We sell small lamps and gifts online, and customers ask for a bedside lamp with some character.
We want a small robot figure that holds its own reading lamp in its hands and also gives a faint night light.

1. Volume: 20 a year, sold at a middle price. Cost matters, but the look and easy repair matter as much.
2. Light: a reading light for one page in bed and a separate night light, each with its own switch on the figure.
3. Supply: our stock 9 V DC wall adapter, 300 mA or more, double insulated. Its twin cord measures 2.2 x 4.4 mm. The lamp is rated 0.8 W with both lights on.
4. Aim: by hand, without tools. The beam must reach 25 degrees to each side, and from 45 degrees below level to 45 degrees above it anywhere in that range.
5. Holding: the lamp stays where it is put. It must hold 0.04 N m when pushed sideways and 0.015 N m when pushed up or down.
6. Standing: free on a bedside table, and steady on a 10 degree slope however the lamp is aimed.
7. Size: within 170 x 170 mm of table and 200 mm of height in every position, cord excepted.
8. Mass: no more than 150 g without the adapter, for cheap posting.
9. Surroundings: a bedroom at up to 30 °C, with the light on all evening.
10. Safety: a tug on the cord must not reach a soldered joint. A short in any wire that moves with the lamp must not overheat anything.
11. Repair: we replace lights and switches ourselves with hand tools and a soldering iron.

We are a small workshop with a laser cutter, a bench drill, a small lathe, desktop filament and resin printers, and an electronics bench. Local firms do our machining, sheet metal, casting and moulding. Screws, springs, rubber parts and electrical parts come from the usual catalogues.

The designer's answer:

## What the figure has to carry

The loads are small, so friction and balance decide more than strength does. I expect about 24 g in the lamp head, 11 g in the arms and 63 g in the body. A solid body would miss the mass limit alone: its outline covers about 6,760 mm², and 6,760 x 20.4 mm x 1.24 g/cm³ = 171 g. It becomes a hollow tray with a lid.

| Choice | Taken | Rejected | Why it loses |
|---|---|---|---|
| Stance | leaning back 45° on heels and a rear prop | upright on its feet | the centre of mass is (24 x 63 + 11 x 30 - 63 x 10) / 98 = 12 mm ahead of the chest, while the feet lie behind it |
| Sideways aim | one swivel in the chest | a pivot at each shoulder | two shoulder pivots on one line only raise and lower the lamp |
| Swivel friction | wave washer | screw clamping the yoke | at only 100 N of clamp, 100 x 2 x 0.3 x 6.5 = 390 N mm, and it follows the screwdriver |
| Tilt friction | silicone plugs | tight plastic pins | PLA creeps, so the grip fades |
| Reading LEDs | a 68 ohm resistor in each pair | one shared 15 ohm resistor | (9 - 6.6) / 15 = 160 mA, or 80 mA a pair instead of 31 mA |

## Standing on three points

The heels touch the table 27 mm each side of the middle. The prop's sole begins 57 mm behind them. It widens from 14 mm at the back to 26 mm at the sole, which moves the side tipping line about 3 mm outward.

The centre of mass is about 65 mm up and 20 mm inside that line: atan(20/65) = 17°. With the lamp turned fully aside it moves about 5 mm, which leaves atan(15/65) = 13°.

## Aiming from a tilted chest

The swivel axis leans 45°, so a level beam moves less than the yoke does. For 25° aside the yoke must turn atan(tan 25° / cos 45°) = 33°. It turns 39.5° before it meets a hip screw's head, which gives 30° of aim.

The tilt axis lies across both hands, 62.6 mm out from the chest and 27.8 mm toward the head. The shade's farthest edge is 48 mm from this axis and passes the chest screw's head by 3 mm. At the ends of the swivel the beam still reaches 55° down. Upward the sideways aim fades, because a beam raised 45° lies along the swivel axis: at 25° aside it rises only 10° above level. A reading beam points level or down, but the brief asks for more, and only a steeper swivel axis with a new stance would give it. How steep, and where heels and prop must then stand, has still to be worked out, and the model doesn't have it. I ask the buyer whether turning the whole figure on the table will do for a raised beam.

## Friction that a hand can beat

| Axis | Gravity asks | Must hold | Joint gives |
|---|---|---|---|
| Swivel | 0.34 N x 27.8 x 0.71 x 0.64 = 4 N mm | 40 N mm | 15 N x (0.3 x 6.5 + 0.25 x 5.6) = 50 N mm |
| Tilt | about 1 N mm | 15 N mm | 2 x 3.4 N x 2.8 x (0.8 + 0.35) = 22 N mm |

**Swivel.** The yoke turns on a 9.6 mm journal. The knob is screwed home on the journal's shoulder, 0.2 mm above the yoke, so the washer's 15 N doesn't depend on how tight the screw is. A hexagon on the pillar stops the knob from turning and undoing its screw.

**Tilt.** Trunnions of 5.6 mm run in 5.9 mm open hands. A silicone plug in each hand presses on its trunnion. It is of 60 Shore A, about 1.4 times as stiff as 50: the softer plug would press with only 2.4 N, and the joint's 15.5 N mm, less 1 for gravity, would just miss the 15. Lugs on the trunnions pass the hands' gaps at assembly and then keep the hands from spreading off.

## Light, heat and a safe short

Four reading LEDs run as two pairs: (9 - 6) / (68 + 2 x 15) = 31 mA a pair. The two eye LEDs are the night light: (9 - 6) / 100 = 30 mA. Together that is 0.09 A, or 0.82 W.

The shared 15 ohm resistor is a fusible type. It normally takes 0.06 W. A short in the lamp's wires puts 9² / 15 = 5.4 W into it, if the adapter can supply 0.6 A. At 300 mA it may stay hot without opening: 0.3² x 15 = 1.35 W, five times its rating. So a quick 100 mA fuse stands in series with it, on its own pegs across the tray: the reading light draws 61 mA, and a short at least 300 mA, three times the fuse's rating. The fuse's few ohms take a milliamp or two from each pair.

The reading LEDs' leads are 14 mm long and shed heat into the cap. Air enters the cap by three 3 mm holes below and leaves by a 5 mm hole in its end.

## Nine printed shapes

At 20 a year no mould pays. Sheet parts would suit the lid but not the hollow shade and cap. Filament printing makes all nine shapes, and PLA takes thread-forming M3 screws in 2.5 mm pilots. PETG would stand more heat; I choose PLA for clean small details, except where the heat named below forbids it.

| Piece | Material | Process | What it asks of the shape |
|---|---|---|---|
| Tray | red PLA | printed on its back | 45° slope under the lid's ledge |
| Lid | clear PLA | printed face up | flat underside |
| Tail | red PLA | printed flat | layers along its length |
| Knob | red PLA | printed solid on its clamping face | 45° roof over the socket |
| Yoke | clear PLA | printed flat, 0.1 mm layers | washer seat opening upward |
| Arm, 2 | red PLA | printed on its side | one thickness, 6 mm |
| Pivot plate | clear PETG | printed flat, 0.1 mm layers | narrow flat under the trunnions |
| Shade | red PETG | printed floor down | flare 22° from upright |
| Cap | red PLA | printed rim down | cone 30° from upright |

Pilots, LED holes and bearing bores are drilled to size.

Bought parts are the LEDs, M6 toggle switches with slotted nuts, resistors, fuse, screws, wave washer, silicone cord and sleeves, grommet, ties and wire.

## Wires across two moving joints

The cord enters the back through a grommet. A cable tie inside bears on the grommet and takes any pull. Two thin wires run from a notch in the neck to the cap in a free loop of 150 mm, of which the farthest position takes up 125 mm. A tie inside each wall holds them.

## Building and opening it

1. Glue the tail into the tray.
2. Lay the wired switches into the legs and run their nuts on from outside.
3. Fit grommet, cord tie, sleeves, resistors and fuse.
4. Press the LEDs into the shade; add plate, resistors and cap; drive two screws.
5. Put the plugs into the hands, slide the hands over the lugs, turn them, and screw both arms to the yoke.
6. Press the eye LEDs into the lid, lay the lamp's wires in the neck, and screw the lid down on them.
7. Fit yoke, washer, knob and chest screw.

For service inside the body the chest screw comes out first, because the yoke covers the lid.

## Check against the brief

| Need | Verdict |
|---|---|
| Volume and price | suited to 20 a year; not costed: parts and bench hours have still to be priced |
| Two lights, two switches | met; brightness on a page to be tested |
| 9 V, 0.8 W | 9 V met; 0.8 W not shown yet: 0.82 W worked out at the LEDs' usual 3.0 V, less 0.02 to 0.04 W for the fuse; to be measured, and the resistors raised if it reads over |
| Aim 25° aside, 45° up and down | missed in part: 30° aside when level, and 45° down holds at 25° aside, but there the beam rises only 10°; 45° up is reached straight ahead only |
| Hold 0.04 N m sideways | 0.046 worked out with the body held: 0.050, less 0.004 for gravity; friction to be tested |
| Hold 0.015 N m in tilt | 0.021 worked out: 0.022, less 0.001 for gravity; friction to be tested |
| 10° slope | 13° worked out; to be tested |
| 170 x 170 x 200 mm | met: about 135 x 147 x 170 over all positions |
| 150 g | about 100 g estimated; to be weighed |
| 30 °C room | met on estimate at the reading LEDs: their seats 21 K over the room reach 51 °C, their hottest point 56 °C, which leaves 80 - 56 = 24 K before PETG softens; the eye LEDs' seats in the PLA lid are still to be measured |
| Cord tug | tie and grommet take it; to be tested |
| Short in moving wires | met on paper by the fuse: even an adapter that limits at 300 mA gives it 300 / 100 = 3 times its rating; to be tested |
| Repair | met; the switch nuts need a slotted tube spanner |

Weak spots:

- **Heat.** I want PLA below 50 °C, and on hot nights the reading LEDs' seats pass that. Shade and pivot plate, which hold these LEDs, are therefore printed in PETG; it softens only near 80 °C. The eye LEDs take about the same current on shorter leads, so whether their seats in the PLA lid stay below 50 °C in a 30 °C room is still to be measured. The same 21 K would put them at 51 °C, so the lid must change to PETG too unless the measurement clears it; the model still has it in PLA.
- **Tilt.** A finger under the lip tips the figure at about 16 N mm, before the joint's 22 N mm give way, unless the other hand holds the body. That is under a tenth above the 15 N mm to be held, on estimated masses: it must be worked out again from weighed parts, and if it falls short the prop's sole must reach farther back.
- **Swivel.** The figure can't react 50 N mm by its own weight. The hand holds the body, and its thumb pushes the yoke with 50 / 30 = 1.7 N.
- **Lugs.** With the lamp thrown 135° up from level they line up with the hands' gaps. Only the arms' stiffness then keeps the hands on. What pull that withstands has to be worked out before release; if it is too little, the tilt needs a stop short of that angle.

design.py (build123d, millimetres) builds the pieces and their assembly, and ends with product, the parts list, where each made piece names the folder of its shop programs. Its other words: bodies: what moves as one, the first standing still; joins: how the copies of a body hold; joints: a tree, each at 0 in the pose drawn; holds_by: the pair that keeps a setting, or hand, or load; flexible: thin and springy; stops: copies that meet at the end of a range; cables: drawn only; order: each copy with the way it comes from, and how far; show: about six seconds of the product at work; yearly: how many are made in a year; spec: the ratings, loads, sizes and flows of such a product; turn: leaves its place by turning; tools: tool points with their payload.

FILE: design.py
"""The bedside lamp bot: a printed figure that leans on its heels and holds a six-sided reading lamp."""
from math import cos, radians, sin, tan

from build123d import *


# Pose
LEAN = 45  # the figure's back against the table
SWIVEL = 2  # the yoke about the chest screw
TILT = 42.5  # the shade's axis below the chest screw's
SWIVEL_STOP = 39.5  # each way from the middle, the yoke meets a hip screw's head
TILT_UP, TILT_DOWN = 215.5, 76.8  # from the pose, the shade meets the arms

M3, M3_PITCH, M3_CLEAR, M3_PILOT = 3, 0.5, 3.4, 2.5
HEAD_D, HEAD_H, KEY_AF = 5.5, 3, 2.5  # ISO 4762
SUNK_D, SUNK_KEY_AF = 6.72, 2  # ISO 10642
SHORT_SCREW = 10
LONG_SCREW = 16
PILOT_PAST = 1.6  # the pilot's depth beyond a screw's tip
BED_CHAMFER, LEAD_IN = 0.4, 0.4
FIT = 0.2  # room on each side where printed pieces go into each other

# Figure: x across, y toward the head, z out of the chest; the origin is the chest screw on the lid's face
CROWN, TEMPLE, JAW, THROAT = (8.5, 75), (22, 65), (22, 48), (10, 42)  # corners of the head
COLLAR, SHOULDER, WAIST = (10, 31), (39.5, 19.5), (39.5, -5.5)  # corners of the torso
HIP_Y, CROTCH_Y = -14, -21.5
SOLE, LEG_W, LEG_ANGLE = (36, -55), 23, 29  # the sole's middle; each leg's width and spread
BODY_T, CORNER_R, RIM, RIM_CHAMFER = 20.4, 2.5, 1.5, 0.6
WALL, FLOOR = 1.6, 1.6
LEDGE, LEDGE_H = 2.5, 0.6  # the wall thickens at 45 degrees to carry the lid
LID_T, LID_GAP = 2.4, 0.3
LID_SCREWS = [(0, 48.5), (-15.2, -15.7), (15.2, -15.7)]  # the mouth and the hips
POST_D = 7
EYES, EYE_D, EYE_H, EYE_R = [(-10.2, 60.2), (10.2, 60.2)], 8.4, 2.2, 1.2  # collars round the LEDs
EYE_RIB, EYE_RIB_CLEAR = (1.6, 10.2), 2.2  # a rib from the crown ends under the rim of each eye's flange, outside its sleeved leads
CORD_AT = (16, 2)  # in the back
NOTCH_Y, NOTCH_W, NOTCH_Z = 35.5, 3.6, -6  # in the neck's wall, for the lamp's two wires

# Swivel
HUB_D, PILLAR_H = 16, 2  # pillar, yoke's hub and knob are of one diameter
JOURNAL_D, SPIGOT_AF, SPIGOT_H = 10, 6.4, 2.4
KNOB_GAP = 0.2  # the knob is screwed home on the journal's shoulder, so far above the yoke
WAVE_OD, WAVE_ID, WAVE_T, WAVE_H, WAVE_SEAT_D = 12.6, 10, 0.2, 0.8, 13  # a wave washer, 1.18 high when free, presses the yoke onto the pillar
# Its 15 N hold 15 x (0.3 x 6.5 + 0.25 x 5.6) = 50 N mm however tight the screw is; a hand round the body turns the yoke's wing with 1.7 N of its thumb
KNOB_H, KNOB_SIDE, KNOB_TOP_D = 6.4, 4.2, 8
PLATE_T = 6  # yoke, arms, pivot plate and tail
YOKE_X, YOKE_Y, YOKE_ROOT, YOKE_R = 31.5, (0.5, 17.5), (-2.5, 1.5), 2.5  # a wing's reach, its edges at the tip and at the root

# Arms: x out from the yoke's face, y toward the head
ARM_X = 23  # their inner faces
TENON_Y, TENON_W, TENON_L = 9, 10, 3  # each is screwed onto the floor of its mortise
FOOT_W, FOOT_RAMP = 14.6, 3.2
ELBOW, ELBOW_R = (13.6, 4.4), 10
ARM_L, ARM_W, ARM_ANGLE = 49, 8, 20  # the forearm
WRIST = (54.6, 27.8)  # the tilt axis
HAND_D, HAND_BORE, HAND_GAP, WRIST_R = 14.4, 5.9, 3.3, 5
PLUG_D, PLUG_L, POCKET_W, POCKET_FLOOR = 3, 4, 3.6, 6.1  # a silicone plug, in a pocket opposite each hand's gap, presses on the trunnion
# Each, of 60 Shore A, is squeezed 0.5 once the play is taken up, and gives 3.4 N: 2 x 3.4 x 2.8 x (0.8 + 0.35) = 22 N mm; the figure tips at 16, so one hand holds the body while the other tilts the lamp

# Lamp head: x along the tilt axis, z along the beam; the origin is on the tilt axis
HEX_AF, HEX_R, SHELL, MOUTH_EDGE = 38.5, 2, 1.2, 1
PLATE_Z = -2.7  # its back; the trunnions lie on the print bed with a narrow flat
TRUNNION_D, TRUNNION_X, TRUNNION_CHAMFER, SIDE_PLAY, PAD_W = 5.6, 32.4, 0.6, 0.3, 8
LUG_D, LUG_H = 2.8, 7.5  # they keep the hands on the trunnions
SHADE_FLOOR, MOUTH_AF, SHADE_CORNER_R = 3.8, 56.5, 2.5
FLARE_Z, FLARE_R, LIP_Z, MOUTH_Z = 10.5, 14, 33, 39.1  # the shade: throat, flare and straight lip
CAP_Z, CONE_Z, STUB_Z, STUB_AF = -11.5, -34, -40.3, 12  # the cap: collar, cone and stub
SHADE_SCREWS = [(-15.3, 0), (15.3, 0)]
LED_PITCH = 13.4
CAP_HOLE_Z, WIRE_HOLE = -22, 3
VENTS_X, VENT_Z, VENT_D, STUB_VENT = (-5, 0, 5), -7.5, 3, 5  # air comes in under the collar and leaves by the stub

# LED, 5 mm straw hat: it is pushed into a tight drilled hole as far as its flange, which is then trapped
LED_D, LED_HOLE, LED_SIDE, LED_H, FLANGE_D, FLANGE_H = 4.85, 4.8, 2.8, 4.5, 5.8, 1
LEAD, LEAD_PITCH = 0.5, 2.54
SHADE_LEAD_L, EYE_LEAD_L = 14, 8  # long in the shade, to shed the heat; cut short in the eyes, clear of the tray's floor
LEAD_SLOT = (4.6, 2)

# Toggle switch, M6 x 0.75 neck, with a long lever
NECK_D, NECK_PITCH, NECK_L, NECK_HOLE = 6, 0.75, 9, 6.2
SWITCH_Z, RECESS_D = -7.6, 10  # under the lid's face; the lever comes out of a round recess in the sole's middle
SWITCH_DEEP, PANEL, CRADLE = 12, 4, 4  # the case's seat from the sole, the wall that the nut clamps, and the pocket that keys the case
NUT_D, NUT_H, NUT_SLOT = 8, 2, (1, 0.8)  # a slotted round nut, sunk in the recess and turned from outside by a tube spanner
CASE, TERMINAL, TERMINAL_X = (13.2, 7.9, 9.7), (0.8, 2, 4.2), (-4.7, 0)
BALL_D, BALL_SUNK, LEVER_D, LEVER_L, THROW = 4.3, 2.1, 2.9, 19, 12.5  # the lever, its ball in the neck, and its swing each way

# Resistors: two stand on their legs in pegs of the tray, as the lamp's fuse does, and one links the two LEDs of each string
RESISTOR_D, RESISTOR_L, RESISTOR_WIRE, RESISTOR_PITCH = 2.4, 6.3, 0.6, 10
LAMP_R_AT, EYE_R_AT = (30, 0), (19, 12)
FUSE_AT, FUSE_L = (-19, 12), 7.1
RESISTOR_Z, PEG_D, PEG_H, PEG_HOLE = -8, 5.4, 4, 2.3
SLEEVE_BORE, SLEEVE_D, SLEEVE_L = 0.5, 2.5, 5  # silicone grips each leg, and keeps its heat off the PLA

# Wiring
CORE_D, WIRE_D, LINK_D = 2.2, 1.2, 0.8  # each core of the adapter's twin cord; hook-up wire; bare links
GROMMET_HOLE, GROMMET_BORE, GROMMET_PANEL, GROMMET_D, GROMMET_LIP = 8, 5, 1.5, 12, 1.8
TIE_W, TIE_T, TIE_HEAD = 2.5, 1, (5, 4.7, 3.6)

# Tail: the third foot, on which the figure leans back; with its wide sole it stands on a slope of 13 degrees in every pose
TAIL_Y, TAIL_TENON, SOCKET_WALL = -16, (9, 9), 1.6
TAIL_ROOT, TAIL_W, TAIL_TIP, TAIL_SOLE = 14, 26, 16, 7  # its widths at the back and at the sole's two ends, and the sole's length

# Worked out
FLOOR_Z = FLOOR - BODY_T
YOKE_TOP = PILLAR_H + PLATE_T
KNOB_SEAT = YOKE_TOP + KNOB_GAP
KNOB_TOP = KNOB_SEAT + KNOB_H
SPIGOT_TOP = KNOB_SEAT + SPIGOT_H
PLATE_TOP = PLATE_Z + PLATE_T
SHADE_SEAT = PLATE_TOP + SHADE_FLOOR
# How far each screw reaches into its thread
LID_GRIP = SHORT_SCREW - LID_T
ARM_GRIP = SHORT_SCREW - (PLATE_T - TENON_L)
CHEST_GRIP = LONG_SCREW - (KNOB_TOP - SPIGOT_TOP)
CAP_GRIP = LONG_SCREW - (SHADE_SEAT - PLATE_Z)
GROMMET_TOP = GROMMET_PANEL + GROMMET_LIP - BODY_T
PEGS = [(x, y + along) for x, y in (LAMP_R_AT, EYE_R_AT, FUSE_AT) for along in (0, RESISTOR_PITCH)]
ARMS_X = [side * (ARM_X + PLATE_T / 2) for side in (-1, 1)]
LEDS = [(x * LED_PITCH / 2, y * LED_PITCH / 2) for x in (-1, 1) for y in (-1, 1)]
NEAR, FAR = (LED_PITCH - LEAD_PITCH) / 2, (LED_PITCH + LEAD_PITCH) / 2  # the shade LEDs' leads from the middle
LED_Y, SHADE_JOINT_Z, EYE_JOINT_Z = LED_PITCH / 2, PLATE_TOP - FLANGE_H - SHADE_LEAD_L + 0.5, -LID_T - FLANGE_H - EYE_LEAD_L + 0.5
DOWN_LEG = Vector(sin(radians(LEG_ANGLE)), -cos(radians(LEG_ANGLE)))
ACROSS_LEG = Vector(cos(radians(LEG_ANGLE)), sin(radians(LEG_ANGLE)))
TOE, HEEL = Vector(SOLE) + ACROSS_LEG * LEG_W / 2, Vector(SOLE) - ACROSS_LEG * LEG_W / 2
HEEL_Y = (HEEL + (ACROSS_LEG - DOWN_LEG) * CORNER_R).Y - CORNER_R
CHEST_H = -HEEL_Y * sin(radians(LEAN)) + (BODY_T - BED_CHAMFER) * cos(radians(LEAN))
TAIL_L = (CHEST_H + (TAIL_Y - PLATE_T / 2) * sin(radians(LEAN))) / cos(radians(LEAN)) - BODY_T  # to the sole's front edge
# Each switch's seat inside its sole, z down the leg and x outward
SWITCH_AT = Vector(SOLE) - DOWN_LEG * SWITCH_DEEP
SOLES = [Plane((side * SWITCH_AT.X, SWITCH_AT.Y, SWITCH_Z), (side * ACROSS_LEG.X, ACROSS_LEG.Y, 0), (side * DOWN_LEG.X, DOWN_LEG.Y, 0)) for side in (-1, 1)]
# The lamp's wires enter the cap's lowest facet, z inward
CONE_SLOPE = (HEX_AF - STUB_AF) / 2 / (CAP_Z - CONE_Z)
INLET = Plane((0, CONE_SLOPE * (CAP_Z - CAP_HOLE_Z) - HEX_AF / 2, CAP_HOLE_Z), (1, 0, 0), (0, 1, CONE_SLOPE))
CONE_WALL = SHELL * (1 + CONE_SLOPE / 3) * INLET.z_dir.Y
# They leave the tray by the notch in its neck, z inward
OUTLET = Plane((THROAT[0] - WALL, NOTCH_Y, NOTCH_Z), (0, 1, 0), (-1, 0, 0))
VENTS = [Plane((x, -HEX_AF / 2, VENT_Z), (1, 0, 0), (0, 1, 0)) for x in VENTS_X]
LOW = (Align.CENTER, Align.CENTER, Align.MIN)


def both_sides(half):
    """A closed outline from its right half, listed from the bottom up."""
    return [*half, *[(-x, y) for x, y in reversed(half) if x]]


def figure(inset=0):
    """The outline of head, torso and legs."""
    hip = (TOE.X - (HIP_Y - TOE.Y) * tan(radians(LEG_ANGLE)), HIP_Y)
    crotch = (HEEL.X - (CROTCH_Y - HEEL.Y) * tan(radians(LEG_ANGLE)), CROTCH_Y)
    with BuildSketch(mode=Mode.PRIVATE) as outline:
        Polygon(*both_sides([crotch, (HEEL.X, HEEL.Y), (TOE.X, TOE.Y), hip, WAIST, SHOULDER, COLLAR, THROAT, JAW, TEMPLE, CROWN]), align=None)
        if inset:
            offset(amount=-inset, kind=Kind.INTERSECTION)
        fillet(outline.vertices(), max(CORNER_R - inset, 1))
    return outline.sketch


def hexagon(across_flats, z, inset=0, corner=None):
    """A section of the lamp head, with its corners on the tilt axis."""
    with BuildSketch(Plane.XY.offset(z), mode=Mode.PRIVATE) as section:
        RegularPolygon(across_flats / 2 - inset, 6, major_radius=False)
        fillet(section.vertices(), corner or max(HEX_R - inset, 1))
    return section.sketch


def at_height(part, z):
    return part.edges().filter_by(Plane.XY).filter_by_position(Axis.Z, z - 0.01, z + 0.01)


def pilot(grip):
    """The hole for a screw that reaches so far in, with its lead-in."""
    return {"radius": M3_PILOT / 2, "counter_sink_radius": M3_CLEAR / 2, "depth": grip + PILOT_PAST, "counter_sink_angle": 90}


def make_tray():
    with BuildPart() as tray:
        extrude(figure(), amount=-BODY_T)
        chamfer(at_height(tray, 0), RIM_CHAMFER)
        chamfer(at_height(tray, -BODY_T), BED_CHAMFER)
        extrude(figure(RIM), amount=-LID_T, mode=Mode.SUBTRACT)  # the lid's ledge
        with BuildPart(mode=Mode.SUBTRACT) as room:  # narrowed under the ledge, less thick soles for the switches
            extrude(Pos(0, 0, FLOOR_Z) * figure(WALL), amount=-FLOOR_Z - LID_T - LEDGE_H)
            chamfer(at_height(room, -LID_T - LEDGE_H), LEDGE - WALL)
            extrude(room.faces().sort_by(Axis.Z)[-1], amount=LEDGE_H)
            with Locations(*[Location((side * SOLE[0], SOLE[1], FLOOR_Z), side * LEG_ANGLE) for side in (-1, 1)]):
                Box(LEG_W, 2 * (SWITCH_DEEP + CRADLE), BODY_T, align=LOW, mode=Mode.SUBTRACT)
        with BuildSketch(Plane.XY.offset(FLOOR_Z)):  # posts for the lid
            with Locations(*LID_SCREWS):
                Circle(POST_D / 2)
        extrude(amount=-FLOOR_Z - LID_T)
        with Locations(*[(x, y + EYE_RIB_CLEAR, FLOOR_Z) for x, y in EYES]):  # the eyes can't be pushed in
            Box(*EYE_RIB, -FLOOR_Z - LID_T - FLANGE_H, align=(Align.CENTER, Align.MIN, Align.MIN))
        with Locations((0, 0, FLOOR_Z)):  # the pillar stands through the lid and carries the yoke
            Cylinder(HUB_D / 2, PILLAR_H - FLOOR_Z, align=LOW)
        chamfer(at_height(tray, PILLAR_H), LEAD_IN)
        with Locations((0, 0, PILLAR_H)):  # the journal stands proud of the yoke, and its shoulder takes the screw's whole force
            Cylinder(JOURNAL_D / 2 - FIT, KNOB_SEAT - PILLAR_H, align=LOW)
        with BuildSketch(Plane.XY.offset(KNOB_SEAT)):  # the hexagon keeps the knob from undoing its screw
            RegularPolygon(SPIGOT_AF / 2, 6, major_radius=False)
        extrude(amount=SPIGOT_H)
        chamfer(at_height(tray, SPIGOT_TOP), LEAD_IN)
        with Locations((0, 0, FLOOR_Z)):  # a rib from the pillar to the crotch is the tail's socket
            Box(TAIL_TENON[0] + 2 * (FIT + SOCKET_WALL), -CROTCH_Y - WALL / 2, TAIL_TENON[1] + 2 * FIT - FLOOR + SOCKET_WALL, align=(Align.CENTER, Align.MAX, Align.MIN))
        with Locations((0, TAIL_Y, -BODY_T)):
            Box(TAIL_TENON[0] + 2 * FIT, PLATE_T + 2 * FIT, TAIL_TENON[1] + 2 * FIT, align=LOW, mode=Mode.SUBTRACT)
        with Locations(*[(x, y, FLOOR_Z) for x, y in PEGS]):
            Cylinder(PEG_D / 2, PEG_H, align=LOW)
        with Locations(*[(x, y, FLOOR_Z + PEG_H) for x, y in PEGS]):
            Hole(PEG_HOLE / 2, PEG_H)
        with Locations(*[(x, y, -LID_T) for x, y in LID_SCREWS]):
            CounterSinkHole(**pilot(LID_GRIP))
        with Locations((0, 0, SPIGOT_TOP)):
            CounterSinkHole(**pilot(CHEST_GRIP))
        with Locations(*[sole.offset(PANEL).location for sole in SOLES]):  # the recesses in the soles
            Cylinder(RECESS_D / 2, SWITCH_DEEP, align=LOW, mode=Mode.SUBTRACT)
        for sole in SOLES:  # notches for nut, neck and case, open toward the lid, by which the wired switch is laid in
            upward = (Align.CENTER, Align.MIN if sole.y_dir.Z > 0 else Align.MAX)
            for width, start, end in ((RECESS_D, PANEL, SWITCH_DEEP - RIM), (NECK_HOLE, 0, PANEL)):
                with BuildSketch(sole.offset(start)):
                    Circle(width / 2)
                    Rectangle(width, BODY_T, align=upward)
                extrude(amount=end - start, mode=Mode.SUBTRACT)
            with BuildSketch(sole):
                Rectangle(CASE[0] + 2 * FIT, CASE[1] + 2 * FIT)
                Rectangle(CASE[0] + 2 * FIT, BODY_T, align=upward)
            extrude(amount=-CRADLE, mode=Mode.SUBTRACT)
        with Locations((*CORD_AT, FLOOR_Z)):  # for the cord's grommet
            Hole(GROMMET_HOLE / 2, FLOOR)
        with Locations((THROAT[0], NOTCH_Y, NOTCH_Z - WIRE_D)):  # the lamp's wires are laid into this notch, and the lid shuts them in
            Box(4 * LEDGE, NOTCH_W, BODY_T, align=LOW, mode=Mode.SUBTRACT)
    return tray.part


def make_lid():
    with BuildPart() as lid:
        extrude(figure(RIM + LID_GAP), amount=-LID_T)
        chamfer(at_height(lid, -LID_T), BED_CHAMFER / 2)
        with Locations(*EYES):
            Cylinder(EYE_D / 2, EYE_H, align=LOW)
        fillet(at_height(lid, EYE_H), EYE_R)
        with Locations(*EYES):
            Hole(LED_HOLE / 2)
        with Locations(*LID_SCREWS):
            Hole(M3_CLEAR / 2)
        Hole(HUB_D / 2 + LID_GAP)
    return lid.part


def make_tail():
    """x out from the back, y across, z toward the feet"""
    with BuildPart() as tail:
        with BuildSketch():
            half = [(0, TAIL_ROOT / 2), (TAIL_L, TAIL_W / 2), (TAIL_L + PLATE_T, TAIL_W / 2)]
            Polygon(*[(x, -y) for x, y in half], *reversed(half), align=None)
            Rectangle(TAIL_TENON[1], TAIL_TENON[0], align=(Align.MAX, Align.CENTER))
        extrude(amount=PLATE_T / 2, both=True)
        chamfer(tail.faces().sort_by(Axis.X)[0].edges(), LEAD_IN)
        with BuildSketch(Plane(Location((TAIL_L, 0, PLATE_T / 2), (0, 90 - LEAN, 0)))):  # the sole lies flat on the table, and narrows to the tip
            half = [(-TAIL_L, TAIL_W / 2), (0, TAIL_W / 2), (TAIL_SOLE, TAIL_TIP / 2)]
            Polygon(*[(x, -y) for x, y in half], *reversed(half), align=None)
        extrude(amount=-TAIL_L, mode=Mode.INTERSECT)
    return tail.part


def make_yoke():
    with BuildPart() as yoke:
        with BuildSketch() as outline:
            Polygon(*both_sides([(0, YOKE_ROOT[0]), (ARM_X, YOKE_Y[0]), (YOKE_X, YOKE_Y[0]), (YOKE_X, YOKE_Y[1]), (ARM_X, YOKE_Y[1]), (0, YOKE_ROOT[1])]), align=None)
            fillet(outline.vertices().filter_by(lambda v: abs(v.X) > HUB_D), YOKE_R)
            Circle(HUB_D / 2)
        extrude(amount=PLATE_T)
        chamfer(at_height(yoke, PLATE_T), BED_CHAMFER)
        with Locations(Rot(180, 0, 0)):
            CounterSinkHole(JOURNAL_D / 2, JOURNAL_D / 2 + LEAD_IN, PLATE_T, 90)
        with Locations((0, 0, PLATE_T)):  # seat of the wave washer
            Hole(WAVE_SEAT_D / 2, WAVE_H - KNOB_GAP)
        with BuildSketch(Plane.XY.offset(PLATE_T)):  # mortises for the arms
            with Locations(*[(x, TENON_Y) for x in ARMS_X]):
                Rectangle(PLATE_T + 2 * FIT, TENON_W + 2 * FIT)
        extrude(amount=-TENON_L, mode=Mode.SUBTRACT)
        with Locations(*[Location((x, TENON_Y, 0), (180, 0, 0)) for x in ARMS_X]):  # for the arms' screws
            CounterSinkHole(M3_CLEAR / 2, SUNK_D / 2, PLATE_T, 90)
    return yoke.part


def make_knob():
    with BuildPart() as knob:
        with BuildSketch(Plane.XZ) as section:
            Polygon((0, 0), (HUB_D / 2, 0), (HUB_D / 2, KNOB_SIDE), (KNOB_TOP_D / 2, KNOB_H), (0, KNOB_H), align=None)
            fillet(section.vertices().group_by(Axis.Y)[1], KNOB_SIDE)
        revolve(axis=Axis.Z)
        with BuildSketch():  # socket for the pillar's hexagon
            RegularPolygon(SPIGOT_AF / 2 + FIT, 6, major_radius=False)
        socket = extrude(amount=SPIGOT_H, mode=Mode.SUBTRACT)
        extrude(socket.faces().sort_by(Axis.Z)[-1], amount=SPIGOT_H, taper=45, mode=Mode.SUBTRACT)  # a roof that prints without support
        Hole(M3_CLEAR / 2)
    return knob.part


def make_arm():
    along = Vector(cos(radians(ARM_ANGLE)), sin(radians(ARM_ANGLE)))
    across = Vector(-along.Y, along.X) * ARM_W
    elbow, hand = Vector(ELBOW), Vector(ELBOW) + along * ARM_L
    crook = elbow + across + along * ARM_W / 4
    with BuildPart() as arm:
        with BuildSketch() as side:
            Polygon((0, TENON_Y - FOOT_W / 2), (FOOT_RAMP, ELBOW[1]), elbow, hand, Vector(WRIST) + Vector(along.X, -along.Y) * HAND_D / 2, WRIST, hand + across - along * ARM_W, crook, (0, TENON_Y + FOOT_W / 2), align=None)
            fillet([side.vertices().sort_by_distance(bend)[0] for bend in (elbow, crook)], ELBOW_R)
            fillet(side.vertices().sort_by_distance(hand)[0], WRIST_R)
            with Locations(WRIST):  # the hand is an open ring round its trunnion
                Circle(HAND_D / 2)
                Rectangle(HAND_GAP, HAND_D, align=(Align.CENTER, Align.MIN), mode=Mode.SUBTRACT)
            with Locations((0, TENON_Y)):
                Rectangle(TENON_L, TENON_W, align=(Align.MAX, Align.CENTER))
        extrude(amount=PLATE_T / 2, both=True)
        chamfer(arm.faces().sort_by(Axis.X)[0].edges(), LEAD_IN)
        with Locations(Location((*WRIST, PLATE_T / 2)), Location((*WRIST, -PLATE_T / 2), (180, 0, 0))):  # the bore, with a lead-in on each side
            CounterSinkHole(HAND_BORE / 2, HAND_BORE / 2 + LEAD_IN, PLATE_T, 90)
        with Locations(WRIST):  # the friction plug's pocket, filled through the gap; the plug bulges sideways
            Box(PLUG_D, POCKET_FLOOR, POCKET_W, align=(Align.CENTER, Align.MAX, Align.CENTER), mode=Mode.SUBTRACT)
        with Locations(Location((-TENON_L, TENON_Y, 0), (0, -90, 0))):
            CounterSinkHole(**pilot(ARM_GRIP))
    return arm.part


def make_pivot_plate():
    with BuildPart() as plate:
        with BuildSketch(Plane((0, 0, 0), (1, 0, 0), (0, 1, 0))) as trunnions:
            Rectangle(2 * TRUNNION_X, TRUNNION_D / 2, align=(Align.CENTER, Align.MIN))
            chamfer(trunnions.vertices().group_by(Axis.Y)[-1], TRUNNION_CHAMFER)  # leads in over the friction plug
        revolve(axis=Axis.X)
        split(bisect_by=Plane.XY.offset(PLATE_Z))
        extrude(hexagon(HEX_AF, PLATE_Z), amount=PLATE_T)
        with Locations((0, 0, PLATE_Z)):  # shoulders for the hands
            Box(2 * (ARM_X - SIDE_PLAY), PAD_W, PLATE_T, align=LOW)
        with Locations(*[(side * (ARM_X + PLATE_T + SIDE_PLAY + LUG_D / 2), 0) for side in (-1, 1)]):  # bayonet lugs pass the hands' gaps
            Cylinder(LUG_D / 2, LUG_H, align=LOW)
        fillet(at_height(plate, LUG_H), LUG_D / 4)
        with Locations(*[(x, y, PLATE_TOP) for x, y in LEDS]):  # seats that trap the LEDs' flanges
            Hole(FLANGE_D / 2 + FIT, FLANGE_H)
        with BuildSketch(Plane.XY.offset(PLATE_Z)):  # slots for their leads
            with Locations(*LEDS):
                SlotOverall(*LEAD_SLOT)
        extrude(amount=PLATE_T, mode=Mode.SUBTRACT)
        with Locations(*SHADE_SCREWS):
            Hole(M3_CLEAR / 2)
    return plate.part


def funnel(start, inset=0, edge=0, corner=HEX_R):
    """The shade's outside, or with an inset the room in it: throat, flare and lip."""
    with BuildPart(mode=Mode.PRIVATE) as body:
        loft([hexagon(*row, corner) for row in ((HEX_AF, start, inset), (HEX_AF, FLARE_Z, inset), (MOUTH_AF, LIP_Z, inset), (MOUTH_AF, MOUTH_Z, edge))], ruled=True)
        fillet(at_height(body, FLARE_Z), FLARE_R + inset)
    return body.part


def make_shade():
    with BuildPart() as shade:
        add(funnel(PLATE_TOP))
        add(funnel(SHADE_SEAT, SHELL, MOUTH_EDGE, SHADE_CORNER_R), mode=Mode.SUBTRACT)
        with Locations(*LEDS):
            Hole(LED_HOLE / 2)
        with Locations(*SHADE_SCREWS):
            Hole(M3_CLEAR / 2)
    return shade.part


def make_cap():
    with BuildPart() as cap:
        loft([hexagon(af, z) for af, z in ((HEX_AF, PLATE_Z), (HEX_AF, CAP_Z), (STUB_AF, CONE_Z), (STUB_AF, STUB_Z))], ruled=True)
        with BuildPart(mode=Mode.SUBTRACT):  # room for the wiring, less two screw bosses
            loft([hexagon(af, z, SHELL) for af, z in ((HEX_AF, PLATE_Z), (HEX_AF, CAP_Z + SHELL / 3), (STUB_AF, CONE_Z + SHELL / 3), (2 * STUB_AF / 3, STUB_Z + 2 * SHELL))], ruled=True)
            with BuildSketch(Plane.XY.offset(PLATE_Z)):
                with Locations(*[(x * (1 + POST_D / 2 / abs(x)), y) for x, y in SHADE_SCREWS]):
                    SlotCenterToCenter(POST_D, POST_D)
            extrude(amount=CONE_Z, mode=Mode.SUBTRACT)
        with Locations(*[(x, y, PLATE_Z) for x, y in SHADE_SCREWS]):
            CounterSinkHole(**pilot(CAP_GRIP))
        with Locations(INLET.location):
            Cylinder(WIRE_HOLE / 2, 3 * SHELL, mode=Mode.SUBTRACT)
        with Locations(*[vent.location for vent in VENTS]):
            Cylinder(VENT_D / 2, 3 * SHELL, mode=Mode.SUBTRACT)
        with Locations((0, 0, STUB_Z)):
            Cylinder(STUB_VENT / 2, 2 * SHELL, align=LOW, mode=Mode.SUBTRACT)
    return cap.part


def screw(length):
    """M3, with the head of ISO 4762."""
    with BuildPart() as body:
        Cylinder(HEAD_D / 2, HEAD_H, align=LOW)
        chamfer(at_height(body, HEAD_H), 0.3)
        with Locations((0, 0, -length)):
            Cylinder(M3 / 2, length, align=LOW)
        chamfer(at_height(body, -length), 0.35)
        with BuildSketch(Plane.XY.offset(HEAD_H)):
            RegularPolygon(KEY_AF / 2, 6, major_radius=False)
        extrude(amount=-1.6, mode=Mode.SUBTRACT)
    return body.part


def make_lid_screw():
    return screw(SHORT_SCREW)


def make_long_screw():
    return screw(LONG_SCREW)


def make_arm_screw():
    """M3, with the head of ISO 10642."""
    with BuildPart() as body:
        with BuildSketch(Plane.XZ):
            Polygon((0, 0), (0, -SHORT_SCREW), (M3 / 2, -SHORT_SCREW), (M3 / 2, (M3 - SUNK_D) / 2), (SUNK_D / 2, 0), align=None)
        revolve(axis=Axis.Z)
        chamfer(at_height(body, -SHORT_SCREW), 0.3)
        with BuildSketch():
            RegularPolygon(SUNK_KEY_AF / 2, 6, major_radius=False)
        extrude(amount=-1.3, mode=Mode.SUBTRACT)
    return body.part


def make_friction_plug():
    with BuildPart() as plug:
        Cylinder(PLUG_D / 2, PLUG_L, align=LOW)
    return plug.part


def wave(radius):
    """A ring of three waves."""
    turns, height = [radians(10 * k) for k in range(36)], (WAVE_H - WAVE_T) / 2
    return Edge.make_spline([(radius * cos(a), radius * sin(a), height * (1 + cos(3 * a))) for a in turns], periodic=True)


def make_wave_washer():
    """At its working height."""
    with BuildPart() as washer:
        extrude(Face.make_surface_from_curves(wave(WAVE_ID / 2), wave(WAVE_OD / 2)), amount=WAVE_T, dir=(0, 0, 1))
    return washer.part


def led(lead_length):
    """The flange's top is z = 0; the anode is the lead at +x."""
    with BuildPart() as body:
        Cylinder(LED_D / 2, LED_H, align=LOW)
        fillet(at_height(body, LED_H), LED_H - LED_SIDE)
        with Locations((0, 0, -FLANGE_H)):
            Cylinder(FLANGE_D / 2, FLANGE_H, align=LOW)
        with Locations((0, 0, -FLANGE_H - lead_length)), GridLocations(LEAD_PITCH, 0, 2, 1):
            Box(LEAD, LEAD, lead_length, align=LOW)
    return body.part


def make_eye_led():
    return led(EYE_LEAD_L)


def make_shade_led():
    return led(SHADE_LEAD_L)


def make_switch_nut():
    with BuildPart() as nut:
        Cylinder(NUT_D / 2, NUT_H, align=LOW)
        chamfer(at_height(nut, NUT_H), 0.3)
        Hole(NECK_D / 2)
        with Locations((0, 0, NUT_H - NUT_SLOT[1])):
            Box(NUT_D, *NUT_SLOT, align=LOW, mode=Mode.SUBTRACT)
    return nut.part


def make_switch():
    """The case's top is z = 0; the neck rises from it, and the solder eyes point down."""
    with BuildPart() as switch:
        with Locations((0, 0, -CASE[2])):
            Box(*CASE, align=LOW)
        chamfer(at_height(switch, -CASE[2]), 0.5)
        Cylinder(NECK_D / 2, NECK_L, align=LOW)
        chamfer(at_height(switch, NECK_L), 0.3)
        with Locations((0, 0, NECK_L)):
            Hole(BALL_D / 2 + 0.05, BALL_SUNK + BALL_D / 2 + 0.05)
        with Locations(*[(x, 0, -CASE[2] - TERMINAL[2]) for x in TERMINAL_X]):
            Box(*TERMINAL, align=LOW)
        with Locations(*[Location((x, 0, -CASE[2] - 0.65 * TERMINAL[2]), (0, 90, 0)) for x in TERMINAL_X]):
            Cylinder(WIRE_D / 2, 2 * TERMINAL[0], mode=Mode.SUBTRACT)
    return switch.part


def make_switch_lever():
    with BuildPart() as lever:
        Cylinder(LEVER_D / 2, LEVER_L, align=LOW)
        fillet(at_height(lever, LEVER_L), 0.4 * LEVER_D)
        Sphere(BALL_D / 2)
    return lever.part


def resistor_body(length=RESISTOR_L):
    """It lies along y, about the origin."""
    with BuildPart(mode=Mode.PRIVATE) as body:
        Cylinder(RESISTOR_D / 2, length, rotation=(90, 0, 0))
        fillet(body.edges().filter_by(GeomType.CIRCLE), RESISTOR_D / 5)
    return body.part


def make_tray_resistor(length=RESISTOR_L):
    """Its legs are bent down, the first at the origin."""
    leg = RESISTOR_Z - FLOOR_Z - 0.5
    with BuildPart() as resistor:
        with Locations((0, RESISTOR_PITCH / 2, 0)):
            add(resistor_body(length))
        with BuildLine():
            FilletPolyline((0, 0, -leg), (0, 0, 0), (0, RESISTOR_PITCH, 0), (0, RESISTOR_PITCH, -leg), radius=1)
        with BuildSketch(Plane.XY.offset(-leg)):
            Circle(RESISTOR_WIRE / 2)
        sweep()
    return resistor.part


def make_lamp_fuse():
    """Its legs are bent like those of the tray's resistors."""
    return make_tray_resistor(FUSE_L)


def make_string_resistor():
    """Its legs are straight, and cut to reach from one LED's lead to the next."""
    with BuildPart() as resistor:
        add(resistor_body())
        Cylinder(RESISTOR_WIRE / 2, 2 * (NEAR + LEAD), rotation=(90, 0, 0))
    return resistor.part


def make_sleeve():
    with BuildPart() as sleeve:
        Cylinder(SLEEVE_D / 2, SLEEVE_L, align=LOW)
        Hole(SLEEVE_BORE / 2)
    return sleeve.part


def make_grommet():
    """Its groove begins at z = 0."""
    with BuildPart() as grommet:
        with Locations((0, 0, -GROMMET_LIP), (0, 0, GROMMET_PANEL)):
            Cylinder(GROMMET_D / 2, GROMMET_LIP, align=LOW)
        fillet(grommet.edges().filter_by(GeomType.CIRCLE), 0.4 * GROMMET_LIP)
        Cylinder(GROMMET_HOLE / 2, GROMMET_PANEL, align=LOW)
        Hole(GROMMET_BORE / 2)
    return grommet.part


def tie_round(core):
    """Drawn tight round two cores; its head bears on the wall at z = 0, and takes their pull."""
    with BuildPart() as tie:
        with Locations((0, (core + TIE_HEAD[2]) / 2, 0)):
            Box(TIE_HEAD[0], TIE_HEAD[2], TIE_HEAD[1], align=LOW)
        with BuildSketch(Plane.XY.offset((TIE_HEAD[1] - TIE_W) / 2)):
            SlotCenterToCenter(core, core + 2 * TIE_T)
            SlotCenterToCenter(core, core, mode=Mode.SUBTRACT)
        extrude(amount=TIE_W)
    return tie.part


def make_cable_tie():
    return tie_round(CORE_D)


def make_wire_tie():
    return tie_round(WIRE_D)


# Where the links stand
FIGURE = Location((0, 0, CHEST_H), (LEAN, 0, 0))
YOKE = FIGURE * Rot(0, 0, SWIVEL)
HEAD = YOKE * Location((0, WRIST[1], YOKE_TOP + WRIST[0]), (TILT, 0, 0))
ARMS = [YOKE * Location((x, 0, YOKE_TOP), (0, -90, 0)) for x in ARMS_X]
SWITCHES = [FIGURE * sole.location for sole in SOLES]
LEVER = Location((0, 0, NECK_L - BALL_SUNK), (0, THROW, 0))


def point(place, *xyz):
    return [round(v, 3) for v in (place * Pos(*xyz)).position]


def way(place, *xyz):
    return [round(v, 5) for v in (Location((0, 0, 0), place.orientation) * Pos(*xyz)).position]


def bought_screw(head, form, length, sunk=0):
    return {"bought": f"thread-forming {head} screw M{M3} x {length}, DIN 7500 {form}", "material": "steel", "finish": "zinc steel",
            "threads": [{"male": True, "d": M3, "pitch": -M3_PITCH, "from": [0, 0, -sunk], "to": [0, 0, -length]}]}


def run(body, place, *stations):
    """Stations of a cable on one body, each (x, y, z, and the way it heads)."""
    return [[body, point(place, *s[:3]), way(place, *Vector(s[3:]).normalized())] for s in stations]


def wire(finish, *runs, d=WIRE_D):
    return {"d": d, "finish": finish, "through": [station for part in runs for station in part]}


def cord_core(side):
    """One core of the twin cord: from the adapter along the table, between the legs and up into the back."""
    table = [(-62, -66, 0, 1, 0.93, 0), (-36, -43, 0, 1, 0.9, 0), (-21.5, -30, 0, 1, 0.85, 0), (-3.5, -15.5, 0, 1, 0.8, 0), (12, -1, 1.5, 0.7, 0.8, 0.2), (17.5, 13, 8.5, 0.05, 0.75, 0.66), (17, 22.4, 25, -0.1, 0.1, 1)]
    stations = []
    for x, y, z, *heading in table:
        aside = Vector(heading[1] + heading[2], -max(heading[0], 0)).normalized() * side * CORE_D / 2
        stations.append((x + aside.X, y + aside.Y, z + CORE_D / 2, *heading))
    x, y = CORD_AT[0] + side * CORE_D / 2, CORD_AT[1]
    return run("figure", Location(), *stations) + run("figure", FIGURE, (x, y, -BODY_T - 2, 0, 0, 1), (x, y, GROMMET_TOP + TIE_HEAD[1] - 1, 0, 0, 1))


def terminal(switch, k, heading):
    """The solder eye of a switch: k is 0 for its outlet and 1 for its common; heading is 1 toward the switch."""
    return run("figure", SWITCHES[switch], (TERMINAL_X[k], 0, -CASE[2] - TERMINAL[2] + 0.3, 0, 0, heading))


def lamp_loop(side, loop, back):
    """A lamp wire from the notch in the neck to the hole in the cap, in a loop of 150 mm; the furthest pose takes up 125."""
    x, held = side * WIRE_D / 2, TIE_HEAD[1] - 1
    neck = run("figure", FIGURE * OUTLET.location, (x, 0, held, 0, 0, -1), (x, 0, -WALL - 0.5, 0, 0, -1))
    cap = run("lamp", HEAD * INLET.location, (-x, 0, -0.5, 0, 0, 1), (-x, 0, CONE_WALL + held, 0, 0, 1))
    return neck + run("figure", FIGURE, *loop) + run("arms", FIGURE, *back) + cap

if __name__ == "__main__":
    arm, plug, lid_screw, long_screw = make_arm(), make_friction_plug(), make_lid_screw(), make_long_screw()
    nut, switch, lever = make_switch_nut(), make_switch(), make_switch_lever()
    eye_led, shade_led, tray_resistor, string_resistor = make_eye_led(), make_shade_led(), make_tray_resistor(), make_string_resistor()
    arm_screw, sleeve, wire_tie = make_arm_screw(), make_sleeve(), make_wire_tie()
    assembly = Compound(children=[
        FIGURE * make_tray(),  # Tray-1
        FIGURE * make_lid(),  # Lid-1
        FIGURE * Location((0, TAIL_Y, -BODY_T), (90, 0, -90)) * make_tail(),  # Tail-1
        *[FIGURE * Pos(x, y) * lid_screw for x, y in LID_SCREWS],  # Lid screw
        *[FIGURE * Location((x, y, -LID_T), (0, 0, 180)) * eye_led for x, y in EYES],  # Eye LED
        *[place * Pos(0, 0, PANEL) * nut for place in SWITCHES],  # Switch nut
        *[place * switch for place in SWITCHES],  # Switch
        *[place * LEVER * lever for place in SWITCHES],  # Switch lever
        FIGURE * Pos(*LAMP_R_AT, RESISTOR_Z) * tray_resistor,  # Lamp resistor-1
        FIGURE * Pos(*EYE_R_AT, RESISTOR_Z) * tray_resistor,  # Eye resistor-1
        FIGURE * Pos(*FUSE_AT, RESISTOR_Z) * make_lamp_fuse(),  # Lamp fuse-1
        *[FIGURE * Pos(x, y, FLOOR_Z) * sleeve for x, y in PEGS],  # Sleeve
        FIGURE * Pos(*CORD_AT, -BODY_T) * make_grommet(),  # Grommet-1
        FIGURE * Pos(*CORD_AT, GROMMET_TOP) * make_cable_tie(),  # Cable tie-1
        FIGURE * OUTLET.location * wire_tie,  # Wire tie-1
        FIGURE * Pos(0, 0, KNOB_SEAT) * make_knob(),  # Knob-1
        FIGURE * Pos(0, 0, KNOB_TOP) * long_screw,  # Chest screw-1
        YOKE * Pos(0, 0, PILLAR_H) * make_yoke(),  # Yoke-1
        YOKE * Pos(0, 0, KNOB_SEAT - WAVE_H) * make_wave_washer(),  # Wave washer-1
        *[place * arm for place in ARMS],  # Arm
        *[place * Location((WRIST[0], WRIST[1] - POCKET_FLOOR, 0), (-90, 0, 0)) * plug for place in ARMS],  # Friction plug
        *[YOKE * Location((x, TENON_Y, PILLAR_H), (180, 0, 0)) * arm_screw for x in ARMS_X],  # Arm screw
        HEAD * make_pivot_plate(),  # Pivot plate-1
        HEAD * make_shade(),  # Shade-1
        HEAD * make_cap(),  # Cap-1
        HEAD * INLET.offset(CONE_WALL).location * wire_tie,  # Wire tie-2
        *[HEAD * Pos(x, y, PLATE_TOP) * shade_led for x, y in LEDS],  # Shade LED
        *[HEAD * Location((0, side * (LED_Y + (LEAD + RESISTOR_WIRE) / 2), SHADE_JOINT_Z), (0, 0, 90)) * string_resistor for side in (-1, 1)],  # String resistor
        *[HEAD * Pos(x, y, SHADE_SEAT) * long_screw for x, y in SHADE_SCREWS],  # Shade screw
    ])

RED = {"material": "PLA", "finish": "#dc1e14 plastic"}
LED = {"bought": "LED 5 mm straw hat, white, 3.3 V 100 mA", "material": "epoxy", "finish": "#e6d470 plastic", "grams": 0.2}
TIE = {"bought": "miniature cable tie 2.5 wide, closed round a pair of wires", "material": "pa66", "finish": "black nylon", "grams": 0.1}
TOGGLE = "toggle switch M6, on-off, SPST, long lever, 3 A 250 V"
FRONT, BACK, BEAM, REAR = way(FIGURE, 0, 0, 1), way(FIGURE, 0, 0, -1), way(HEAD, 0, 0, 1), way(HEAD, 0, 0, -1)
TILT_AXIS = {"at": point(HEAD, 0, 0, 0), "axis": way(HEAD, 1, 0, 0)}
EYE_X, EYE_Y = EYES[1]
KNEE_Z = RESISTOR_Z - 1  # wires are soldered to the resistors' legs here

product = {
    "name": "Bedside lamp robot",
    "yearly": 20,
    "pieces": {
        "Tray": {"folder": "tray", **RED},
        "Lid": {"folder": "lid", "material": "PLA", "finish": "#8c645e translucent plastic"},
        "Tail": {"folder": "tail", **RED},
        "Knob": {"folder": "knob", **RED},
        "Yoke": {"folder": "yoke", "material": "PLA", "finish": "#4e3f3e translucent plastic"},
        "Arm": {"folder": "arm", **RED},
        "Pivot plate": {"folder": "pivot_plate", "material": "PETG", "finish": "#6f6668 translucent plastic"},
        "Shade": {"folder": "shade", **RED, "material": "PETG"},
        "Cap": {"folder": "cap", **RED},
        "Lid screw": bought_screw("socket cap", "E", SHORT_SCREW),
        "Chest screw": bought_screw("socket cap", "E", LONG_SCREW),
        "Shade screw": bought_screw("socket cap", "E", LONG_SCREW),
        "Arm screw": bought_screw("countersunk socket", "M", SHORT_SCREW, (SUNK_D - M3) / 2),
        "Friction plug": {"bought": f"silicone cord {PLUG_D} mm, 60 Shore A, cut {PLUG_L} long", "material": "silicone", "finish": "red rubber", "grams": 0.04},
        "Wave washer": {"bought": "wave spring washer for bearing 624, 12.6 x 10 x 0.2, 15 N", "material": "spring steel", "finish": "bright steel", "grams": 0.072, "flexible": True},
        "Eye LED": LED,
        "Shade LED": LED,
        "Switch nut": {"bought": "slotted round panel nut M6x0.75, 8 wide, 2 thick, brass", "material": "brass", "finish": "nickel", "grams": 0.4,
                       "threads": [{"male": False, "d": NECK_D, "pitch": NECK_PITCH, "from": [0, 0, 0], "to": [0, 0, NUT_H]}]},
        "Switch": {"bought": TOGGLE, "material": "brass", "finish": "black plastic", "grams": 3.4,
                   "threads": [{"male": True, "d": NECK_D, "pitch": NECK_PITCH, "from": [0, 0, 0.5], "to": [0, 0, NECK_L]}]},
        "Switch lever": {"bought": TOGGLE, "material": "brass", "finish": "chrome", "grams": 1.1},
        "Lamp resistor": {"bought": "fusible flameproof resistor 15 ohm 0.25 W, axial", "material": "tinned copper", "finish": "grey paint", "grams": 0.2},
        "String resistor": {"bought": "resistor 68 ohm 0.25 W, axial", "material": "tinned copper", "finish": "beige paint", "grams": 0.15},
        "Eye resistor": {"bought": "resistor 100 ohm 0.25 W, axial", "material": "tinned copper", "finish": "beige paint", "grams": 0.2},
        "Lamp fuse": {"bought": "quick pico fuse 100 mA, axial, 2.4 x 7.1", "material": "tinned copper", "finish": "white paint", "grams": 0.2},
        "Sleeve": {"bought": f"silicone tube {SLEEVE_BORE} x {SLEEVE_D}, cut {SLEEVE_L} long", "material": "silicone", "finish": "white rubber", "grams": 0.03},
        "Grommet": {"bought": "rubber grommet for an 8 mm hole, 8 x 5, 1.5 mm panel", "material": "rubber", "finish": "black rubber", "grams": 0.5, "flexible": True},
        "Cable tie": TIE,
        "Wire tie": TIE,
    },
    "bodies": {
        "figure": ["Tray-1"],
        "arms": ["Yoke-1", "Wave washer-1", "Arm-1", "Arm-2", "Friction plug-1", "Friction plug-2", "Arm screw-1", "Arm screw-2"],
        "lamp": ["Pivot plate-1", "String resistor-1", "String resistor-2", "Shade-1", "Cap-1", "Wire tie-2", "Shade screw-1", "Shade screw-2", *[f"Shade LED-{n}" for n in (1, 2, 3, 4)]],
        "eye toggle": ["Switch lever-1"],
        "lamp toggle": ["Switch lever-2"],
    },
    "joins": [
        ["Tail-1", "Tray-1", "glue"],
        *[[f"Eye LED-{n}", "Lid-1", "press"] for n in (1, 2)],
        *[[f"Shade LED-{n}", "Shade-1", "press"] for n in (1, 2, 3, 4)],
        *[[f"String resistor-{n}", f"Shade LED-{k}", "solder"] for n in (1, 2) for k in (n, n + 2)],
        *[[f"Sleeve-{n}", "Tray-1", "press"] for n in (1, 2, 3, 4, 5, 6)],
        *[["Lamp resistor-1", f"Sleeve-{n}", "press"] for n in (1, 2)],
        *[["Eye resistor-1", f"Sleeve-{n}", "press"] for n in (3, 4)],
        *[["Lamp fuse-1", f"Sleeve-{n}", "press"] for n in (5, 6)],
    ],
    "joints": [
        {"name": "swivel", "type": "hinge", "on": "figure", "moves": "arms", "at": point(FIGURE, 0, 0, PILLAR_H + PLATE_T / 2), "axis": FRONT,
         "range": [-SWIVEL_STOP - SWIVEL, SWIVEL_STOP - SWIVEL], "holds_by": ["Wave washer-1", "Knob-1"]},
        {"name": "tilt", "type": "hinge", "on": "arms", "moves": "lamp", **TILT_AXIS, "range": [-TILT_UP, TILT_DOWN], "holds_by": ["Friction plug-1", "Pivot plate-1"]},
        *[{"name": f"{light} switch", "type": "hinge", "on": "figure", "moves": f"{light} toggle", "at": point(place * LEVER, 0, 0, 0), "axis": way(place, 0, -1, 0),
           "range": [0, 2 * THROW], "holds_by": [f"Switch lever-{n}", f"Switch-{n}"]} for n, light, place in zip((1, 2), ("eye", "lamp"), SWITCHES)],
    ],
    "stops": [
        {"joint": "swivel", "at": SWIVEL_STOP - SWIVEL, "between": ["Yoke-1", "Lid screw-2"]},
        {"joint": "swivel", "at": -SWIVEL_STOP - SWIVEL, "between": ["Yoke-1", "Lid screw-3"]},
        {"joint": "tilt", "at": TILT_DOWN, "between": ["Shade-1", "Arm-1"]},
        {"joint": "tilt", "at": -TILT_UP, "between": ["Shade-1", "Arm-1"]},
    ],
    # The LEDs take 3.3 V at 100 mA, and about 3.0 V at the 30 mA at which they run.
    # Reading light: plus, lamp switch, two strings of LED, 68 ohm and LED, then fuse, 15 ohm, minus: (9 - 6.0) / (68 + 2 x 15) = 31 mA a string, 0.09 W an LED.
    #   Warm and 5% high it is 38 mA, and with one string open 36. The LEDs' seats stand about 21 K over the room.
    #   The 15 ohm resistor takes 0.06 W and keeps a short in the loop or the cap to 0.6 A; the quick 100 mA fuse opens even if the adapter limits at 0.3 A.
    # Night light: plus, eye switch, both eyes in series, 100 ohm, minus: (9 - 6.0) / 100 = 30 mA, 0.09 W in the resistor.
    "cables": [
        # cord, plus: to the lamp switch's common
        wire("black pvc", cord_core(-1), run("figure", FIGURE, (15.7, -0.2, -7.8, 0.24, -0.66, 0.71), (17.6, -5.5, -5.4, 0.34, -0.94, 0), (20.2, -15, -6, 0.08, -1, -0.1), (20.7, -24, -7.3, 0.16, -1, -0.07)), terminal(1, 1, 1), d=CORE_D),
        # cord, minus: to the 15 ohm resistor
        wire("black pvc", cord_core(1), run("figure", FIGURE, (19.4, 1.7, -7.8, 0.7, -0.1, 0.72), (24.8, 0.9, -5.5, 1, -0.15, 0), (*PEGS[0], RESISTOR_Z + 0.6, 0.78, -0.12, -0.6)), d=CORE_D),
        # plus from common to common
        wire("red pvc", terminal(1, 1, -1), run("figure", FIGURE, (15, -24.5, -5, -0.7, 0.7, 0), (8.5, -16.5, -4.5, -0.7, 0.6, 0), (0, -14, -4.5, -1, 0, 0), (-8.5, -16.5, -4.5, -0.7, -0.6, 0), (-15, -24.5, -5, -0.7, -0.7, 0)), terminal(0, 1, 1)),
        # minus from resistor to resistor
        wire("black pvc", run("figure", FIGURE, (*PEGS[0], KNEE_Z - 1, -1, 1, 0), (*PEGS[2], KNEE_Z - 1, -1, 1, 0))),
        # lamp switch to the anodes at the head of both strings
        wire("#7a2018 pvc", terminal(1, 0, -1), run("figure", FIGURE, (13, -24, -8, -0.55, 0.83, 0), (9.5, -15, -7.5, 0, 1, 0), (10, 0, -5.5, 0, 1, 0), (2, 18, -6, -0.5, 1, 0), (-2.2, 28.9, -6, 0, 1, 0)),
             lamp_loop(-1, [(19, 33.5, -5.5, 1, -0.05, 0.1), (27, 37, -3.5, 0.6, 0.7, 0.3), (44, 61, 4, 0.4, 0.7, 0.5), (47, 65, 25, -0.3, -0.5, 0.8)],
                       [(31, 43, 26, -0.7, -0.7, -0.3), (12, 30.5, 21.5, -1, -0.3, 0.2)]),
             run("lamp", HEAD, (FAR, LED_Y, SHADE_JOINT_Z, 0.7, 0.7, 0.4))),
        # 15 ohm resistor to the fuse
        wire("#7a2018 pvc", run("figure", FIGURE, (*PEGS[1], KNEE_Z - 1, -0.7, 0.8, -0.2), (19, 17, -11.3, -1, 0.15, 0), (4, 19.5, -9, -1, -0.1, 0), (*PEGS[4], KNEE_Z - 1, -1, -0.3, 0))),
        # fuse to the cathodes at the strings' foot
        wire("#7a2018 pvc", run("figure", FIGURE, (*PEGS[5], KNEE_Z - 1, 1, 0, 0), (-3.6, 28.7, -6.3, 0, 1, 0.1)),
             lamp_loop(1, [(19, 37.3, -5.5, 1, 0.2, 0.1), (25, 40, -4, 0.6, 0.7, 0.3), (42, 63.5, 3, 0.4, 0.7, 0.5), (45, 67.5, 24, -0.3, -0.5, 0.8)],
                       [(29, 45, 24.5, -0.7, -0.7, -0.3), (9, 32, 19.5, -1, -0.3, 0.2)]),
             run("lamp", HEAD, (-FAR, LED_Y, SHADE_JOINT_Z, -0.7, 0.7, 0.4))),
        # the links across the two strings' ends
        *[wire("tinned copper", run("lamp", HEAD, (x, -LED_Y, SHADE_JOINT_Z + 2, 0, 1, 0), (x, LED_Y, SHADE_JOINT_Z + 2, 0, 1, 0)), d=LINK_D) for x in (-FAR, FAR)],
        # eye switch to the first eye, eye to eye, second eye to the 100 ohm resistor, with slack to lift the lid
        wire("red pvc", terminal(0, 0, -1), run("figure", FIGURE, (-13, -24, -8, 0.55, 0.83, 0), (-9.5, -15, -8, 0, 1, 0), (-10.5, 0, -11, 0, 1, 0), (-5.5, 32, -13, 0, 1, 0), (-5.7, 43, -13, -0.2, 1, 0), (-13.5, 53.5, -12, -0.2, 1, 0.1), (-EYE_X - LEAD_PITCH / 2, EYE_Y, EYE_JOINT_Z, 0.6, 1, 0))),
        wire("red pvc", run("figure", FIGURE, (LEAD_PITCH / 2 - EYE_X, EYE_Y, EYE_JOINT_Z, 1, 0, 0), (EYE_X - LEAD_PITCH / 2, EYE_Y, EYE_JOINT_Z, 1, 0, 0))),
        wire("black pvc", run("figure", FIGURE, (EYE_X + LEAD_PITCH / 2, EYE_Y, EYE_JOINT_Z, 0.6, -1, 0), (13.5, 53.5, -12, -0.2, -1, -0.1), (5.7, 43, -13.5, -0.2, -1, -0.1), (3, 33, -14.5, -0.4, -1, 0), (-2.5, 20, -15.5, 0, -1, 0), (3.5, 13.5, -15.5, 1, 0, 0), (11, 18, -14, 1, 0.8, 0.3), (*PEGS[3], KNEE_Z - 1, 1, 0.2, 0.4))),
    ],
    "order": [
        {"put": ["Tray-1"]},
        {"put": ["Tail-1"], "from": BACK, "travel": 12},
        # switches and resistors are wired on the bench; each switch is laid into its leg and slid lever first into its pocket, and its nut is run on from outside
        *[{"put": [f"Switch-{n}", f"Switch lever-{n}"], "path": [way(place, 0, 0, -NECK_L), way(place, -2.2, 0, -7), way(FIGURE, 0, 0, 15)]} for n, place in zip((1, 2), SWITCHES)],
        *[{"put": [f"Switch nut-{n}"], "path": [way(place, 0, 0, NECK_L - PANEL), way(place, 0.7, 0, 3.5), way(place * LEVER, 0, 0, 16)]} for n, place in zip((1, 2), SWITCHES)],
        {"put": ["Grommet-1"], "from": BACK, "travel": 6},
        {"put": ["Cable tie-1"], "from": FRONT, "travel": 22},
        {"put": [f"Sleeve-{n}" for n in (1, 2, 3, 4, 5, 6)], "from": FRONT, "travel": 22},
        {"put": ["Lamp resistor-1", "Eye resistor-1", "Lamp fuse-1"], "from": FRONT, "travel": 22},
        # the lamp head is wired first: its two wires lie in the notch, with their tie, before the lid goes on
        # each tie is closed on its wires in the open, and drawn back against its wall with them
        {"group": "lamp and arms", "steps": [
            {"put": ["Shade-1"]},
            {"put": [f"Shade LED-{n}" for n in (1, 2, 3, 4)], "from": REAR, "travel": 8},
            {"put": ["Pivot plate-1"], "from": REAR, "travel": 20},
            {"put": ["String resistor-1", "String resistor-2"], "from": REAR, "travel": 5},
            {"group": "cap", "steps": [{"put": ["Cap-1"]}, {"put": ["Wire tie-2"], "from": BEAM, "travel": 25}]},
            {"put": ["@cap"], "from": REAR, "travel": 15},
            {"put": ["Shade screw-1", "Shade screw-2"], "from": BEAM, "travel": 50},
            *[{"group": f"arm {n}", "steps": [{"put": [f"Arm-{n}"]}, {"put": [f"Friction plug-{n}"], "from": way(YOKE, 0, 1, 0), "travel": 15}]} for n in (1, 2)],
            # each hand slides over its lug, gap first, and is turned behind it
            *[{"put": [f"@arm {n}"], "turn": {**TILT_AXIS, "angle": 90 + TILT}, "from": way(HEAD, side, 0, 0), "travel": 14} for n, side in ((1, -1), (2, 1))],
            {"put": ["Yoke-1"], "from": BACK, "travel": 10},
            {"put": ["Arm screw-1", "Arm screw-2"], "from": BACK, "travel": 12},
        ]},
        {"put": ["Wire tie-1"], "path": [way(FIGURE, -2, 0, 0), way(FIGURE, 0, 0, 15)]},
        {"group": "face", "steps": [{"put": ["Lid-1"]}, {"put": ["Eye LED-1", "Eye LED-2"], "from": BACK, "travel": 8}]},
        {"put": ["@face"], "from": FRONT, "travel": 25},
        {"put": ["Lid screw-1", "Lid screw-2", "Lid screw-3"], "from": FRONT, "travel": 12},
        {"put": ["@lamp and arms"], "from": FRONT, "travel": 15},
        {"put": ["Wave washer-1"], "from": FRONT, "travel": 6},
        {"put": ["Knob-1"], "from": FRONT, "travel": 6},
        {"put": ["Chest screw-1"], "from": FRONT, "travel": 16},
    ],
    "show": [
        {"move": {"eye switch": 2 * THROW, "lamp switch": 2 * THROW}, "seconds": 0.5},
        {"light": True, "seconds": 0.5},
        {"move": {"tilt": 35, "swivel": -35}, "seconds": 1.3},
        {"move": {"swivel": 32}, "seconds": 1.4},
        {"move": {"tilt": -60, "swivel": 0}, "seconds": 1.4},
        {"move": {"tilt": 0}, "seconds": 0.9},
    ],
    "tools": [{"on": "Shade-1", "at": point(HEAD, 0, 0, MOUTH_Z), "payload_kg": 0}],
    "spec": {
        "grams": 100,
        "volts": 9,
        "watts": 0.8,
        "loads": [{"joint": "tilt", "newton_metres": 0.015}, {"joint": "swivel", "newton_metres": 0.04}],
    },
}
